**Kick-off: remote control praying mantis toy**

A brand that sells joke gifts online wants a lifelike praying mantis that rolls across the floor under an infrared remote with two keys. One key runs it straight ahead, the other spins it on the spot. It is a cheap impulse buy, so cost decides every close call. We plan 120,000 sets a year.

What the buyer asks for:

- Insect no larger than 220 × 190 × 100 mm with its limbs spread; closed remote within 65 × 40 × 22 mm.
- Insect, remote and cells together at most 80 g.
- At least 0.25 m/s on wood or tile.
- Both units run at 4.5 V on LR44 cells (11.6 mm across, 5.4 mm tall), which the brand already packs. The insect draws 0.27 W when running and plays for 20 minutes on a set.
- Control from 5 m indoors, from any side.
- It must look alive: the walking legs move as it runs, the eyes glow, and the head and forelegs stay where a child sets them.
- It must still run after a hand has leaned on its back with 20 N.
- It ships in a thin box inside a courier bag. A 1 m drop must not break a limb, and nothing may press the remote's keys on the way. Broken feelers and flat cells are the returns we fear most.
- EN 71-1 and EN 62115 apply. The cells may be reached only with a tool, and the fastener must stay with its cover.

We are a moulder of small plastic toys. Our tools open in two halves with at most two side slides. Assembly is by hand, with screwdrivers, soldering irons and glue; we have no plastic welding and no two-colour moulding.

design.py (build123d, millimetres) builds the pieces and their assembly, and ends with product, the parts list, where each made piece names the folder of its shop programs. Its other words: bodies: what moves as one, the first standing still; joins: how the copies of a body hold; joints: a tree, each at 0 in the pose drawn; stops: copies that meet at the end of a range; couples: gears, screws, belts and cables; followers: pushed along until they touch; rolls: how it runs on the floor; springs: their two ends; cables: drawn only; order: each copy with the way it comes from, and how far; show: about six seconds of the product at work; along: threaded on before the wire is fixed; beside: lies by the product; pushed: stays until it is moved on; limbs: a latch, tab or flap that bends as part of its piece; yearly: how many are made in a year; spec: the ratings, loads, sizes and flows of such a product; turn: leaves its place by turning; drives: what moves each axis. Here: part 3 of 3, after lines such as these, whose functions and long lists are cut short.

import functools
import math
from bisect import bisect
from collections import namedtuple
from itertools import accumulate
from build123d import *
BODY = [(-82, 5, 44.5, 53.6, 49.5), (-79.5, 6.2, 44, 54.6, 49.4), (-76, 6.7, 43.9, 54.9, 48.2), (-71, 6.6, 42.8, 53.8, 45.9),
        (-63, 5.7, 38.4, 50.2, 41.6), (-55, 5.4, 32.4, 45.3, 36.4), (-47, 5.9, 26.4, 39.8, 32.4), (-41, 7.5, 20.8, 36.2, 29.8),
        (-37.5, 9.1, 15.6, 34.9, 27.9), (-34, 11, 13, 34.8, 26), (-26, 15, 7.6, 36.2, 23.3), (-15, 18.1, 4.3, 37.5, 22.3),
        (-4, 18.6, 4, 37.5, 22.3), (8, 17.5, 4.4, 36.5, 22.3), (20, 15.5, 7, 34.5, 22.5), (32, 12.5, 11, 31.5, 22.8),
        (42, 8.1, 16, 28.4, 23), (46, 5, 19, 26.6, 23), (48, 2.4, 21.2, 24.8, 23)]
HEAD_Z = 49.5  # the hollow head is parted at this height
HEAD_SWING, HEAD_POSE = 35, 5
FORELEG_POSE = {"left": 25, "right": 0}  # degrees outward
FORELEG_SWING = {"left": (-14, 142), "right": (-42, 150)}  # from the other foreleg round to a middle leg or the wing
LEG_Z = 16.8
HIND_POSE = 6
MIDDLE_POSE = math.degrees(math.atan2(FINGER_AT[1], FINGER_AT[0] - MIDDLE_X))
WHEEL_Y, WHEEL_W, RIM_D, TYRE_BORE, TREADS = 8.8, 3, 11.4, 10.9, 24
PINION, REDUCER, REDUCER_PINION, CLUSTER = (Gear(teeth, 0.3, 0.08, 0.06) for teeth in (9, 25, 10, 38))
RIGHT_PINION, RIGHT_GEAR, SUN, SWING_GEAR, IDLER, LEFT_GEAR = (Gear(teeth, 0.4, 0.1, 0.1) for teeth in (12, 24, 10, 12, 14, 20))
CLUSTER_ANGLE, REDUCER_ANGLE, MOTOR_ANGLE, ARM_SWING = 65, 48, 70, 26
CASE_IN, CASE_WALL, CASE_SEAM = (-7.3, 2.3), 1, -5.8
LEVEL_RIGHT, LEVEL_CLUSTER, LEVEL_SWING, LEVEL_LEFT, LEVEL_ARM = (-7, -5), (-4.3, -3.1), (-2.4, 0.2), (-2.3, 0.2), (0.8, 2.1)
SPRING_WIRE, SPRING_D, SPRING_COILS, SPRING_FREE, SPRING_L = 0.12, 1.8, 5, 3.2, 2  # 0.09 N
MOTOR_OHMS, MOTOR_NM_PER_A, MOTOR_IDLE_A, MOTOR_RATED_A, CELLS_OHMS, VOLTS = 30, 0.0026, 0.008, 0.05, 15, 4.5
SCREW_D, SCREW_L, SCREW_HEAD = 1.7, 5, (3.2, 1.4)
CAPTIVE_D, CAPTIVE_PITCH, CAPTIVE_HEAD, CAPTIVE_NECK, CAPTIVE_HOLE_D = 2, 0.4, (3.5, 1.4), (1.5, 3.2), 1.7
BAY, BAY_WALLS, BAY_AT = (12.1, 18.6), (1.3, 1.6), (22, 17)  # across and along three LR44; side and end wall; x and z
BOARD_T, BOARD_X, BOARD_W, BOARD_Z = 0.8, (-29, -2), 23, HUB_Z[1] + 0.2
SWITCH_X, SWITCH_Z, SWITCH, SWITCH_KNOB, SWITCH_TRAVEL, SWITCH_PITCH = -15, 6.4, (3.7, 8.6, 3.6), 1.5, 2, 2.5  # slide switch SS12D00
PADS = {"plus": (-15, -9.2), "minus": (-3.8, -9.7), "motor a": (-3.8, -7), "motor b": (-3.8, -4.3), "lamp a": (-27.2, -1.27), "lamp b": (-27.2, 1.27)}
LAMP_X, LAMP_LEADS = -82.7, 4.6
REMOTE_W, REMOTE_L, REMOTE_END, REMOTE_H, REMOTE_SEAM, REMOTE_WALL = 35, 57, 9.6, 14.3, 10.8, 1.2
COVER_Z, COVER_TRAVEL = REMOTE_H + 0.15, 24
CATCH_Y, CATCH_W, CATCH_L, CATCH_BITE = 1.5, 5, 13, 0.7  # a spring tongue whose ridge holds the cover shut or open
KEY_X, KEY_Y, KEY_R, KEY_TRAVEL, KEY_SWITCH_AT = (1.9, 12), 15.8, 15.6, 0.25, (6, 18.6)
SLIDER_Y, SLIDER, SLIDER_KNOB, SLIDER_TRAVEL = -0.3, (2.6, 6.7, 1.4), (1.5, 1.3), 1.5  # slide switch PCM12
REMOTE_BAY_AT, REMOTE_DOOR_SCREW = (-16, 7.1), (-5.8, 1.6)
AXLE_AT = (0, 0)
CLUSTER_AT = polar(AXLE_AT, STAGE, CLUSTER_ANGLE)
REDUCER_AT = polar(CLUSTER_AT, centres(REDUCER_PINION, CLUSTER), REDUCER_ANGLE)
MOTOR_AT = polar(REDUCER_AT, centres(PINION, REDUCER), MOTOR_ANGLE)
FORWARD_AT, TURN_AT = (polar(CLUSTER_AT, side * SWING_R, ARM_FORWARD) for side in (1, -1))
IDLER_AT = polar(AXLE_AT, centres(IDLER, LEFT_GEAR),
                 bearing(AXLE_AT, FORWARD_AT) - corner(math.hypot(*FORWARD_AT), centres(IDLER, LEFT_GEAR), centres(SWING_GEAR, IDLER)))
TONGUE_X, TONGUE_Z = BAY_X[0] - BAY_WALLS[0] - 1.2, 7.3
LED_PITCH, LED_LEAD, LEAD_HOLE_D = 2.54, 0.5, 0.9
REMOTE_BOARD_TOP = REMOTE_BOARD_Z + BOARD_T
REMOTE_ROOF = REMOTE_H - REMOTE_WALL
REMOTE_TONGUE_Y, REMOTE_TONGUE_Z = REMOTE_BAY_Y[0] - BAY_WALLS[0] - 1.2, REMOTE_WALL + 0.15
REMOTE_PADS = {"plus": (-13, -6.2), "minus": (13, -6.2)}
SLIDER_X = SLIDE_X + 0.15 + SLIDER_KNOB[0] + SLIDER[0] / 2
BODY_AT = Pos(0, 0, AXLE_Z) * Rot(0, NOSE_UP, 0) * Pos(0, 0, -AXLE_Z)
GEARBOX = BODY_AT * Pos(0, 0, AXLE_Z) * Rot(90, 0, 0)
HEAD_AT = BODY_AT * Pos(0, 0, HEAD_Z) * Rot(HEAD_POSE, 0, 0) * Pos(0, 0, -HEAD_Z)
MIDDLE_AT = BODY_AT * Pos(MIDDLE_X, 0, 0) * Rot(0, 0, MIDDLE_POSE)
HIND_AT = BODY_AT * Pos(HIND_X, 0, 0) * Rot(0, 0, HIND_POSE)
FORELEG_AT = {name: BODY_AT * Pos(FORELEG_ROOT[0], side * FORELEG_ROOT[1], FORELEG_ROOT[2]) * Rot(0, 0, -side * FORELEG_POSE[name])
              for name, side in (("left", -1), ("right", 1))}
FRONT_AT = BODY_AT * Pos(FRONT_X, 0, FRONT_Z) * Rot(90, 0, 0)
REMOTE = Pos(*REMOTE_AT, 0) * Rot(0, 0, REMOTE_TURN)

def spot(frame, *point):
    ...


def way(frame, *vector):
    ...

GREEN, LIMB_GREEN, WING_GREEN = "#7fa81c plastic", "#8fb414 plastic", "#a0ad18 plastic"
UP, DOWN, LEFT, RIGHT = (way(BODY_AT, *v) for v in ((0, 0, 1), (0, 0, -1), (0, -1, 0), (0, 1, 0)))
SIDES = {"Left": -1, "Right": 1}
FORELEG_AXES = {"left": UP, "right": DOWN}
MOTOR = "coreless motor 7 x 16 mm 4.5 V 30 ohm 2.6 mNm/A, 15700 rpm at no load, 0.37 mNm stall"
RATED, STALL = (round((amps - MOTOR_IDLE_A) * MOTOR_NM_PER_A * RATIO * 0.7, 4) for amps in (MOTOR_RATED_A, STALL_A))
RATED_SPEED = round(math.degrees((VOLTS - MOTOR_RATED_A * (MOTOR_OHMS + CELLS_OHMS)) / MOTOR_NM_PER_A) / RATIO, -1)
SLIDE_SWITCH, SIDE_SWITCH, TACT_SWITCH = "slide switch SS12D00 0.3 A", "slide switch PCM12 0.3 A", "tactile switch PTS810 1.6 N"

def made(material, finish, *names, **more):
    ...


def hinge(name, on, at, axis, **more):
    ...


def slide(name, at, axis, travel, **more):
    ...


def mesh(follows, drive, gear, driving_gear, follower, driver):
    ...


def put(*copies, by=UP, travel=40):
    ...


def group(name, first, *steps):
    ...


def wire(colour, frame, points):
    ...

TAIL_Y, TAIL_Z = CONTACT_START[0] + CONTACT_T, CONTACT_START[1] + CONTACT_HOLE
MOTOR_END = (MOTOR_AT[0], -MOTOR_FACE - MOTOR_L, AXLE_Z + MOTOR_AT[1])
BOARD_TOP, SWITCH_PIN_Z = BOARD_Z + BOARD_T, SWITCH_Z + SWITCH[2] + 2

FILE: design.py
def lamp_wire(colour, side, pad):
    """Up the neck to a lead of the lamp, which turns with the head."""
    neck = [(-27.8, 1.7, 25.4), (-30.4, 3.4, 28), (-35.6, 4.2, 29.4), (-42, 2.6, 31), (-50, 1.6, 34.4), (-58, 2, 39.4), (-64, 3.3, 43.8),
            (-69, 3.4, 48), (-72.4, 2.2, 50.6)]
    cable = wire(colour, BODY_AT, [(*pad, BOARD_TOP), *((x, side * y, z) for x, y, z in neck)])
    cable["through"].append(["head", spot(HEAD_AT, LAMP_X + LAMP_LEADS, side * LED_PITCH / 2, HEAD_Z), way(HEAD_AT, -1, 0, -0.3)])
    return cable


product = {
    "name": "Infrared remote-control praying mantis toy robot",
    "yearly": 120000,
    "pieces": {
        **made("ABS", GREEN, "Lower shell", "Upper shell", "Cell door"),
        **made("ABS", WING_GREEN, "Wing cover"),  # coloured with dyes that pass 940 nm, and unpainted over the receiver
        **made("PVC", LIMB_GREEN, "Head face", "Head crown"),  # a translucent grade, so that the lamp glows through the eyes
        **made("TPE", LIMB_GREEN, *(f"{side} {leg}" for side in SIDES for leg in ("foreleg", "middle leg", "hind leg"))),
        **made("TPE", WING_GREEN, "Antennae"),
        **made("acetal (POM)", "black plastic", "Middle carrier", "Hind carrier", "Front wheel"),
        **made("ABS", "black plastic", "Left gearbox half", "Right gearbox half", "Wheel hub"),
        **made("PA6", "white plastic", "Pinion", "Reducer gear", "Cluster gear", "Swing gear", "Idler gear"),
        **made("acetal (POM)", "white plastic", "Left wheel gear", "Right wheel gear", "Swing arm"),
        **made("stainless steel 304", "steel", "Gear pin", "Swing pin", "Axle", "Front wheel pin", "Drag spring"),
        **made("rubber", "black rubber", "Tyre"),
        **made("stainless spring steel 301", "nickel", "Cell contact", flexible=True),
        **made("FR4", "green plastic", "Receiver board", "Remote board"),
        **made("ABS", "black plastic", "Remote back", "Remote front", "Remote cover", "Remote door", "Forward key", "Turn key", "Thumb slide"),
        "Motor can": {"bought": MOTOR, "finish": "nickel", "material": "steel", "grams": 2.6},
        "Motor rotor": {"bought": MOTOR, "finish": "steel", "material": "steel", "grams": 0.08},
        "Neck ring": {"bought": "ORING 5x1"},
        "Door screw": {"bought": "captive pan head screw M2 x 5", "finish": "zinc steel", "material": "steel", "grams": 0.18,
                       "threads": [{"male": True, "d": CAPTIVE_D, "pitch": CAPTIVE_PITCH, "from": [0, 0, -CAPTIVE_NECK[1]], "to": [0, 0, -SCREW_L]}]},
        "Door nut": {"bought": "ISO4032 M2"},
        "Screw": {"bought": "TAPPING 1.7x5"}, "Remote screw": {"bought": "TAPPING 1.7x6"}, "Gearbox screw": {"bought": "TAPPING 1.7x8"},
        "Cell": {"bought": "alkaline button cell LR44 1.5 V 0.12 Ah", "finish": "nickel", "material": "steel", "grams": 2},
        "Power switch": {"bought": SLIDE_SWITCH, "finish": "steel", "material": "steel", "grams": 0.3},
        "Power knob": {"bought": SLIDE_SWITCH, "finish": "black plastic", "material": "PA6", "grams": 0.02},
        "Remote switch": {"bought": SIDE_SWITCH, "finish": "steel", "material": "steel", "grams": 0.1},
        "Remote knob": {"bought": SIDE_SWITCH, "finish": "black plastic", "material": "PA6", "grams": 0.01},
        "Key switch": {"bought": TACT_SWITCH, "finish": "steel", "material": "steel", "grams": 0.06},
        "Key plunger": {"bought": TACT_SWITCH, "finish": "black plastic", "material": "PA6", "grams": 0.01},
        "Head lamp": {"bought": "red diffused LED lamp 3 mm 2 V 5 mA", "finish": "red plastic", "material": "PC", "grams": 0.1},
        "Indicator": {"bought": "red LED lamp 3 mm 2 V 3 mA", "finish": "red plastic", "material": "PC", "grams": 0.1},
        "Emitter": {"bought": "infrared LED 3 mm 940 nm 1.3 V 50 mA", "finish": "clear", "material": "PC", "grams": 0.1},
    },
    "bodies": {
        "body": ["Lower shell-1"],
        "right wheel": ["Right wheel gear-1", "Axle-1", "Wheel hub-2", "Tyre-2"], "left wheel": ["Left wheel gear-1", "Wheel hub-1", "Tyre-1"],
        "front wheel": ["Front wheel-1"], "motor": ["Motor rotor-1", "Pinion-1"], "reducer": ["Reducer gear-1"], "cluster": ["Cluster gear-1"],
        "swing arm": ["Swing arm-1", "Swing pin-1"], "forward gear": ["Swing gear-1"], "turn gear": ["Swing gear-2"], "idler": ["Idler gear-1"],
        "hind legs": ["Hind carrier-1", "Left hind leg-1", "Right hind leg-1"],
        "middle legs": ["Middle carrier-1", "Left middle leg-1", "Right middle leg-1"],
        "head": ["Head face-1", "Head crown-1", "Antennae-1", "Head lamp-1"], "left foreleg": ["Left foreleg-1"], "right foreleg": ["Right foreleg-1"],
        "power knob": ["Power knob-1"], "remote cover": ["Remote cover-1"], "remote knob": ["Remote knob-1", "Thumb slide-1"],
        "forward key": ["Forward key-1", "Key plunger-1"], "turn key": ["Turn key-1", "Key plunger-2"],
    },
    "joins": [
        ["Wing cover-1", "Upper shell-1", "glue"], ["Head face-1", "Head crown-1", "glue"],
        *[[f"{side} {pair.lower()} leg-1", f"{pair} carrier-1", "snap"] for side in SIDES for pair in ("Middle", "Hind")],
        ["Front wheel pin-1", "Lower shell-1", "press"], ["Power switch-1", "Lower shell-1", "glue"],
        ["Door nut-1", "Lower shell-1", "press"], ["Door nut-2", "Remote back-1", "press"],
        ["Motor can-1", "Left gearbox half-1", "press"],
        *[[f"Gear pin-{k}", "Left gearbox half-1", "press"] for k in (1, 2)],
        ["Pinion-1", "Motor rotor-1", "press"], ["Swing pin-1", "Swing arm-1", "press"], ["Axle-1", "Right wheel gear-1", "press"],
        ["Wheel hub-1", "Left wheel gear-1", "press"], ["Wheel hub-2", "Right wheel gear-1", "press"],
        *[[f"Tyre-{k}", f"Wheel hub-{k}", "press"] for k in (1, 2)],
        *[[f"Cell contact-{k}", "Lower shell-1" if k < 3 else "Remote back-1", "clamp"] for k in (1, 2, 3, 4)],
        *[[copy, "Remote board-1", "solder"] for copy in ("Emitter-1", "Emitter-2", "Indicator-1", "Key switch-1", "Key switch-2", "Remote switch-1")],
    ],
    "joints": [
        hinge("right wheel", "body", spot(GEARBOX, *AXLE_AT, -WHEEL_Y), LEFT), hinge("left wheel", "body", spot(GEARBOX, *AXLE_AT, WHEEL_Y), LEFT),
        hinge("front wheel", "body", spot(FRONT_AT, 0, 0, 0), LEFT), hinge("motor", "body", spot(GEARBOX, *MOTOR_AT, 0), LEFT),
        hinge("reducer", "body", spot(GEARBOX, *REDUCER_AT, LEVEL_CLUSTER[0]), LEFT),
        hinge("cluster", "body", spot(GEARBOX, *CLUSTER_AT, LEVEL_CLUSTER[0]), LEFT),
        hinge("swing arm", "body", spot(GEARBOX, *CLUSTER_AT, LEVEL_ARM[0]), LEFT, range=[0, ARM_SWING], holds_by="load"),
        hinge("forward gear", "swing arm", spot(GEARBOX, *FORWARD_AT, 0), LEFT), hinge("turn gear", "swing arm", spot(GEARBOX, *TURN_AT, 0), LEFT),
        hinge("idler", "body", spot(GEARBOX, *IDLER_AT, 0), LEFT),
        hinge("hind legs", "body", spot(HIND_AT, 0, 0, LEG_Z), UP, range=[-2 * HIND_POSE, 0]),
        hinge("middle legs", "body", spot(MIDDLE_AT, 0, 0, LEG_Z), UP, range=[0, -2 * MIDDLE_POSE]),
        hinge("head", "body", spot(BODY_AT, BODY[0][0], 0, HEAD_Z), way(BODY_AT, 1, 0, 0), range=[-HEAD_SWING - HEAD_POSE, HEAD_SWING - HEAD_POSE],
              holds_by=["Neck ring-1", "Head face-1"]),
        *[hinge(f"{name} foreleg", "body", spot(FORELEG_AT[name], 0, 0, 1), axis, holds_by=[f"{name.title()} foreleg-1", "Lower shell-1"],
                range=[end - FORELEG_POSE[name] for end in FORELEG_SWING[name]]) for name, axis in FORELEG_AXES.items()],
        slide("power knob", spot(BODY_AT, SWITCH_X, 0, SWITCH_Z), LEFT, [0, SWITCH_TRAVEL], holds_by=["Power knob-1", "Power switch-1"]),
        slide("remote cover", spot(REMOTE, 0, 0, COVER_Z), way(REMOTE, 0, -1, 0), [0, COVER_TRAVEL], holds_by=["cover catch", "Remote cover-1"]),
        slide("remote knob", spot(REMOTE, SLIDER_X, SLIDER_Y, REMOTE_BOARD_TOP), way(REMOTE, 0, -1, 0), [0, SLIDER_TRAVEL],
              holds_by=["Remote knob-1", "Remote switch-1"]),
        *[slide(name, spot(REMOTE, side * KEY_SWITCH_AT[0], KEY_SWITCH_AT[1], REMOTE_H), [0, 0, -1], [0, KEY_TRAVEL], after={"remote cover": COVER_TRAVEL},
                holds_by=[f"Key plunger-{k}", f"Key switch-{k}"]) for name, side, k in (("forward key", -1, 1), ("turn key", 1, 2))],
    ],
    "stops": [
        *[{"joint": "swing arm", "at": at, "between": ["Swing arm-1", "Left gearbox half-1"]} for at in (0, ARM_SWING)],
        *[{"joint": "head", "at": side * HEAD_SWING - HEAD_POSE, "between": ["Head face-1", "Lower shell-1"]} for side in (-1, 1)],
        *[{"joint": "power knob", "at": at, "between": ["Power knob-1", "Power switch-1"]} for at in (0, SWITCH_TRAVEL)],
        *[{"joint": "remote knob", "at": at, "between": ["Remote knob-1", "Remote switch-1"]} for at in (0, SLIDER_TRAVEL)],
        {"joint": "remote cover", "at": 0, "between": ["Remote cover-1", "Remote front-1"]},
        {"joint": "remote cover", "at": COVER_TRAVEL, "between": ["Remote cover-1", "Remote back-1"]},
        *[{"joint": name, "at": at, "between": [f"Key plunger-{k}", f"Key switch-{k}"]}
          for name, k in (("forward key", 1), ("turn key", 2)) for at in (0, KEY_TRAVEL)],
    ],
    # The drag spring presses the cluster on the swing arm's studs, so the arm is carried along with it until it meets a stop, where the tooth load holds it.
    # Forward, one swing gear drives the left wheel through the idler. To turn, the motor is reversed: the arm rocks over, and the other swing gear drives
    # the left wheel's gear directly, so that wheel goes on forward while the right one runs back. Teeth and pins are greased before the case is closed.
    "couples": [
        mesh("cluster", "right wheel", RIGHT_PINION, RIGHT_GEAR, "Cluster gear-1", "Right wheel gear-1"),
        mesh("reducer", "cluster", REDUCER_PINION, CLUSTER, "Reducer gear-1", "Cluster gear-1"),
        mesh("motor", "reducer", PINION, REDUCER, "Pinion-1", "Reducer gear-1"),
        mesh("forward gear", "cluster", SWING_GEAR, SUN, "Swing gear-1", "Cluster gear-1"),
        mesh("turn gear", "cluster", SWING_GEAR, SUN, "Swing gear-2", "Cluster gear-1"),
        mesh("idler", "forward gear", IDLER, SWING_GEAR, "Idler gear-1", "Swing gear-1"),
        mesh("left wheel", "idler", LEFT_GEAR, IDLER, "Left wheel gear-1", "Idler gear-1"),
    ],
    "springs": [{"copy": "Drag spring-1", "from": ["body", spot(GEARBOX, *CLUSTER_AT, CASE_IN[0])],
                 "to": ["cluster", spot(GEARBOX, *CLUSTER_AT, CASE_IN[0] + SPRING_L)]}],
    "followers": [{"joint": "hind legs", "between": ["Hind carrier-1", "Left wheel gear-1"], "pushed": True},
                  {"joint": "middle legs", "between": ["Middle carrier-1", "Hind carrier-1"], "pushed": True},
                  {"joint": "cover catch", "between": ["cover catch", "Remote cover-1"], "toward": -1}],
    "limbs": [{"name": "cover catch", "of": "Remote front-1", "at": spot(REMOTE, 0, CATCH_Y - CATCH_L, REMOTE_H - REMOTE_WALL / 2),
               "box": [[-CATCH_W / 2 - 0.5, CATCH_Y - CATCH_L, REMOTE_ROOF - 0.2], [CATCH_W / 2 + 0.5, CATCH_Y + 1.5, REMOTE_H + 1]],
               "axis": way(REMOTE, -1, 0, 0), "range": [0, 4]}],
    "drives": [{"joint": "right wheel", "by": ["Motor can-1", "Motor rotor-1"], "rated": RATED, "peak": STALL, "speed": RATED_SPEED}],
    "rolls": {"along": [-1, 0, 0], "wheels": [["right wheel", "Tyre-2"], ["left wheel", "Tyre-1"], ["front wheel", "Front wheel-1"]],
              "driven_by": "right wheel"},
    "beside": ["Remote back-1"],
    # Insect: three LR44 of 5 ohm each give 4.5 V. Plus runs through the belly switch to the receiver board, minus straight to it.
    # The board's four-transistor bridge feeds the 30 ohm motor by two leads: 30 mA running straight, up to 50 mA turning, 100 mA at stall (the rail is then 3 V).
    # Its controller lights the head lamp by two leads up the neck (5 mA).
    # The infrared receiver lies on the board and looks up; a diode and a capacitor of its own carry it through the motor's start.
    # Remote: three LR44 give 4.5 V to its board, which carries the switch and pulses the emitters with 45 mA. A transistor on each board blocks reversed cells.
    # Every lamp and emitter is fed through a series resistor on its board.
    "cables": [
        wire("red", BODY_AT, [(BAY_AT[0], TAIL_Y, BAY_AT[1] + TAIL_Z), (19, 12.4, 20.2), (12, 12.6, 20.6), (0, 12.6, 20.8), (-9, 12.4, 20.8),
                              (-13.6, 11.8, 19.6), (-15, 9, 16.4), (-15, 5, 14.4), (SWITCH_X, SWITCH_PITCH, SWITCH_PIN_Z)]),
        wire("red", BODY_AT, [(SWITCH_X, 0, SWITCH_PIN_Z), (-15, -2.4, 14), (-15, -6.6, 15.6), (-15, -8.8, 18.6), (*PADS["plus"], BOARD_Z)]),
        wire("black", BODY_AT, [(BAY_AT[0], -TAIL_Y, BAY_AT[1] + TAIL_Z), (19, -12.4, 20), (12, -12.4, 19.4), (5, -12.2, 19.2), (-0.4, -11.2, 19),
                                (-3.2, -9.9, 19.9), (*PADS["minus"], BOARD_Z)]),
        wire("blue", BODY_AT, [(MOTOR_END[0] - 1.6, MOTOR_END[1], MOTOR_END[2] - 0.9), (6.4, -14.9, 23.3), (3, -14.2, 23.8), (-0.6, -11, 25.2),
                               (-3, -8.2, 25), (*PADS["motor a"], BOARD_TOP)]),
        wire("white", BODY_AT, [(MOTOR_END[0] - 1.2, MOTOR_END[1], MOTOR_END[2] + 0.6), (6.6, -14.7, 24.9), (3.4, -13.4, 25.8), (0, -9.6, 27),
                                (-2.8, -5.8, 25.6), (*PADS["motor b"], BOARD_TOP)]),
        lamp_wire("black", -1, PADS["lamp a"]), lamp_wire("yellow", 1, PADS["lamp b"]),
        *[wire(colour, REMOTE, [(side * TAIL_Y, REMOTE_BAY_AT[0], REMOTE_BAY_AT[1] + TAIL_Z), (side * 12.6, -14.4, 10.2), (side * 13, -10.6, 10.6),
                                (side * 13, -7.4, 10.2), (*REMOTE_PADS[pole], REMOTE_BOARD_TOP)])
          for colour, side, pole in (("red", -1, "plus"), ("black", 1, "minus"))],
    ],
    "order": [
        {"put": ["Lower shell-1"]}, put("Front wheel-1", by=DOWN), put("Front wheel pin-1", by=LEFT),
        put("Power switch-1", "Power knob-1"), put("Cell contact-1", "Cell contact-2"), put("Door nut-1"),
        group("gearbox", ["Left gearbox half-1"],
              group("motor", ["Motor can-1", "Motor rotor-1"], put("Pinion-1", by=RIGHT)), put("@motor", by=LEFT),
              put("Gear pin-1", "Gear pin-2", by=RIGHT),
              group("arm", ["Swing arm-1"], put("Swing pin-1", by=RIGHT)),
              *[put(copy, by=RIGHT) for copy in ("@arm", "Left wheel gear-1", "Idler gear-1", "Swing gear-1", "Swing gear-2", "Cluster gear-1",
                                                 "Drag spring-1", "Reducer gear-1")],
              group("axle", ["Right wheel gear-1"], put("Axle-1", by=LEFT)), put("@axle", by=RIGHT), put("Right gearbox half-1", by=RIGHT),
              put("Gearbox screw-1", by=RIGHT),
              group("left wheel", ["Wheel hub-1"], put("Tyre-1", by=LEFT)), put("@left wheel", by=LEFT),
              group("right wheel", ["Wheel hub-2"], put("Tyre-2", by=RIGHT)), put("@right wheel", by=RIGHT)),
        put("@gearbox"), put("Screw-6"), put("Hind carrier-1"), put("Middle carrier-1"), put("Receiver board-1"), put("Screw-4", "Screw-5"),
        group("head", ["Head face-1"], *[put(copy, by=way(HEAD_AT, 0, 0, 1)) for copy in ("Antennae-1", "Head lamp-1", "Head crown-1")],
              put("Neck ring-1", by=way(BODY_AT, 1, 0, 0), travel=10)),
        put("@head"), put("Upper shell-1"), put("Screw-1", "Screw-2", "Screw-3", by=DOWN), put("Wing cover-1"),
        put("Left foreleg-1", by=DOWN, travel=8), put("Right foreleg-1", by=DOWN, travel=8),
        *[put(f"{side} {pair} leg-1", by=way(frame, 0, sign, 0))
          for pair, frame in (("hind", HIND_AT), ("middle", MIDDLE_AT)) for side, sign in SIDES.items()],
        put("Cell-1", by=DOWN), put("Cell-3", by=DOWN), put("Cell-2", by=DOWN),
        {"put": ["Cell door-1"], "turn": {"at": spot(BODY_AT, TONGUE_X + 0.8, 0, TONGUE_Z), "axis": RIGHT, "angle": 20},
         "path": [way(BODY_AT, 2, 0, -0.7), way(BODY_AT, 0, 0, -20)]},
        put("Door screw-1", by=DOWN),
        group("remote", ["Remote back-1"], put("Cell contact-3", "Cell contact-4", by=[0, 0, 1]), put("Door nut-2", by=[0, 0, 1]),
              group("remote board", ["Remote board-1"], put("Key switch-1", "Key plunger-1", by=[0, 0, 1]),
                    put("Key switch-2", "Key plunger-2", by=[0, 0, 1]),
                    put("Remote switch-1", "Remote knob-1", by=[0, 0, 1]), put("Emitter-1", "Emitter-2", "Indicator-1", by=[0, 0, 1])),
              put("@remote board", by=[0, 0, 1]), put("Thumb slide-1", by=[0, 0, 1]),
              group("lid", ["Remote front-1"], put("Remote cover-1", by=way(REMOTE, 0, -1, 0), travel=60),
                    put("Forward key-1", "Turn key-1", by=[0, 0, -1])),
              put("@lid", by=[0, 0, 1]), put("Remote screw-1", "Remote screw-2", "Remote screw-3", by=[0, 0, -1]),
              put("Cell-4", by=[0, 0, -1]), put("Cell-6", by=[0, 0, -1]), put("Cell-5", by=[0, 0, -1]),
              {"put": ["Remote door-1"], "path": [way(REMOTE, 0, 2, -0.7), [0, 0, -20]],
               "turn": {"at": spot(REMOTE, 0, REMOTE_TONGUE_Y + 0.8, REMOTE_TONGUE_Z), "axis": way(REMOTE, -1, 0, 0), "angle": 20}},
              put("Door screw-2", by=[0, 0, -1])),
        put("@remote", by=[0, 0, 1]),
    ],
    "show": [{"move": {"remote cover": COVER_TRAVEL, "remote knob": SLIDER_TRAVEL, "head": -25}, "seconds": 1},
             {"move": {"forward key": KEY_TRAVEL}, "light": True, "seconds": 0.3},
             {"move": {"right wheel": 1080}, "seconds": 3.5, "steady": True},
             {"move": {"forward key": 0, "head": 20, "right foreleg": 30, "left foreleg": -20}, "seconds": 1.2}],
    # Power: the motor's rated 50 mA, and 10 mA for lamp, receiver and controller.
    "spec": {"grams": 70, "volts": VOLTS, "watts": 0.27, "run_hours": 0.33, "use": "toy", "loads": [{"joint": "right wheel", "newton_metres": STALL}]},
}
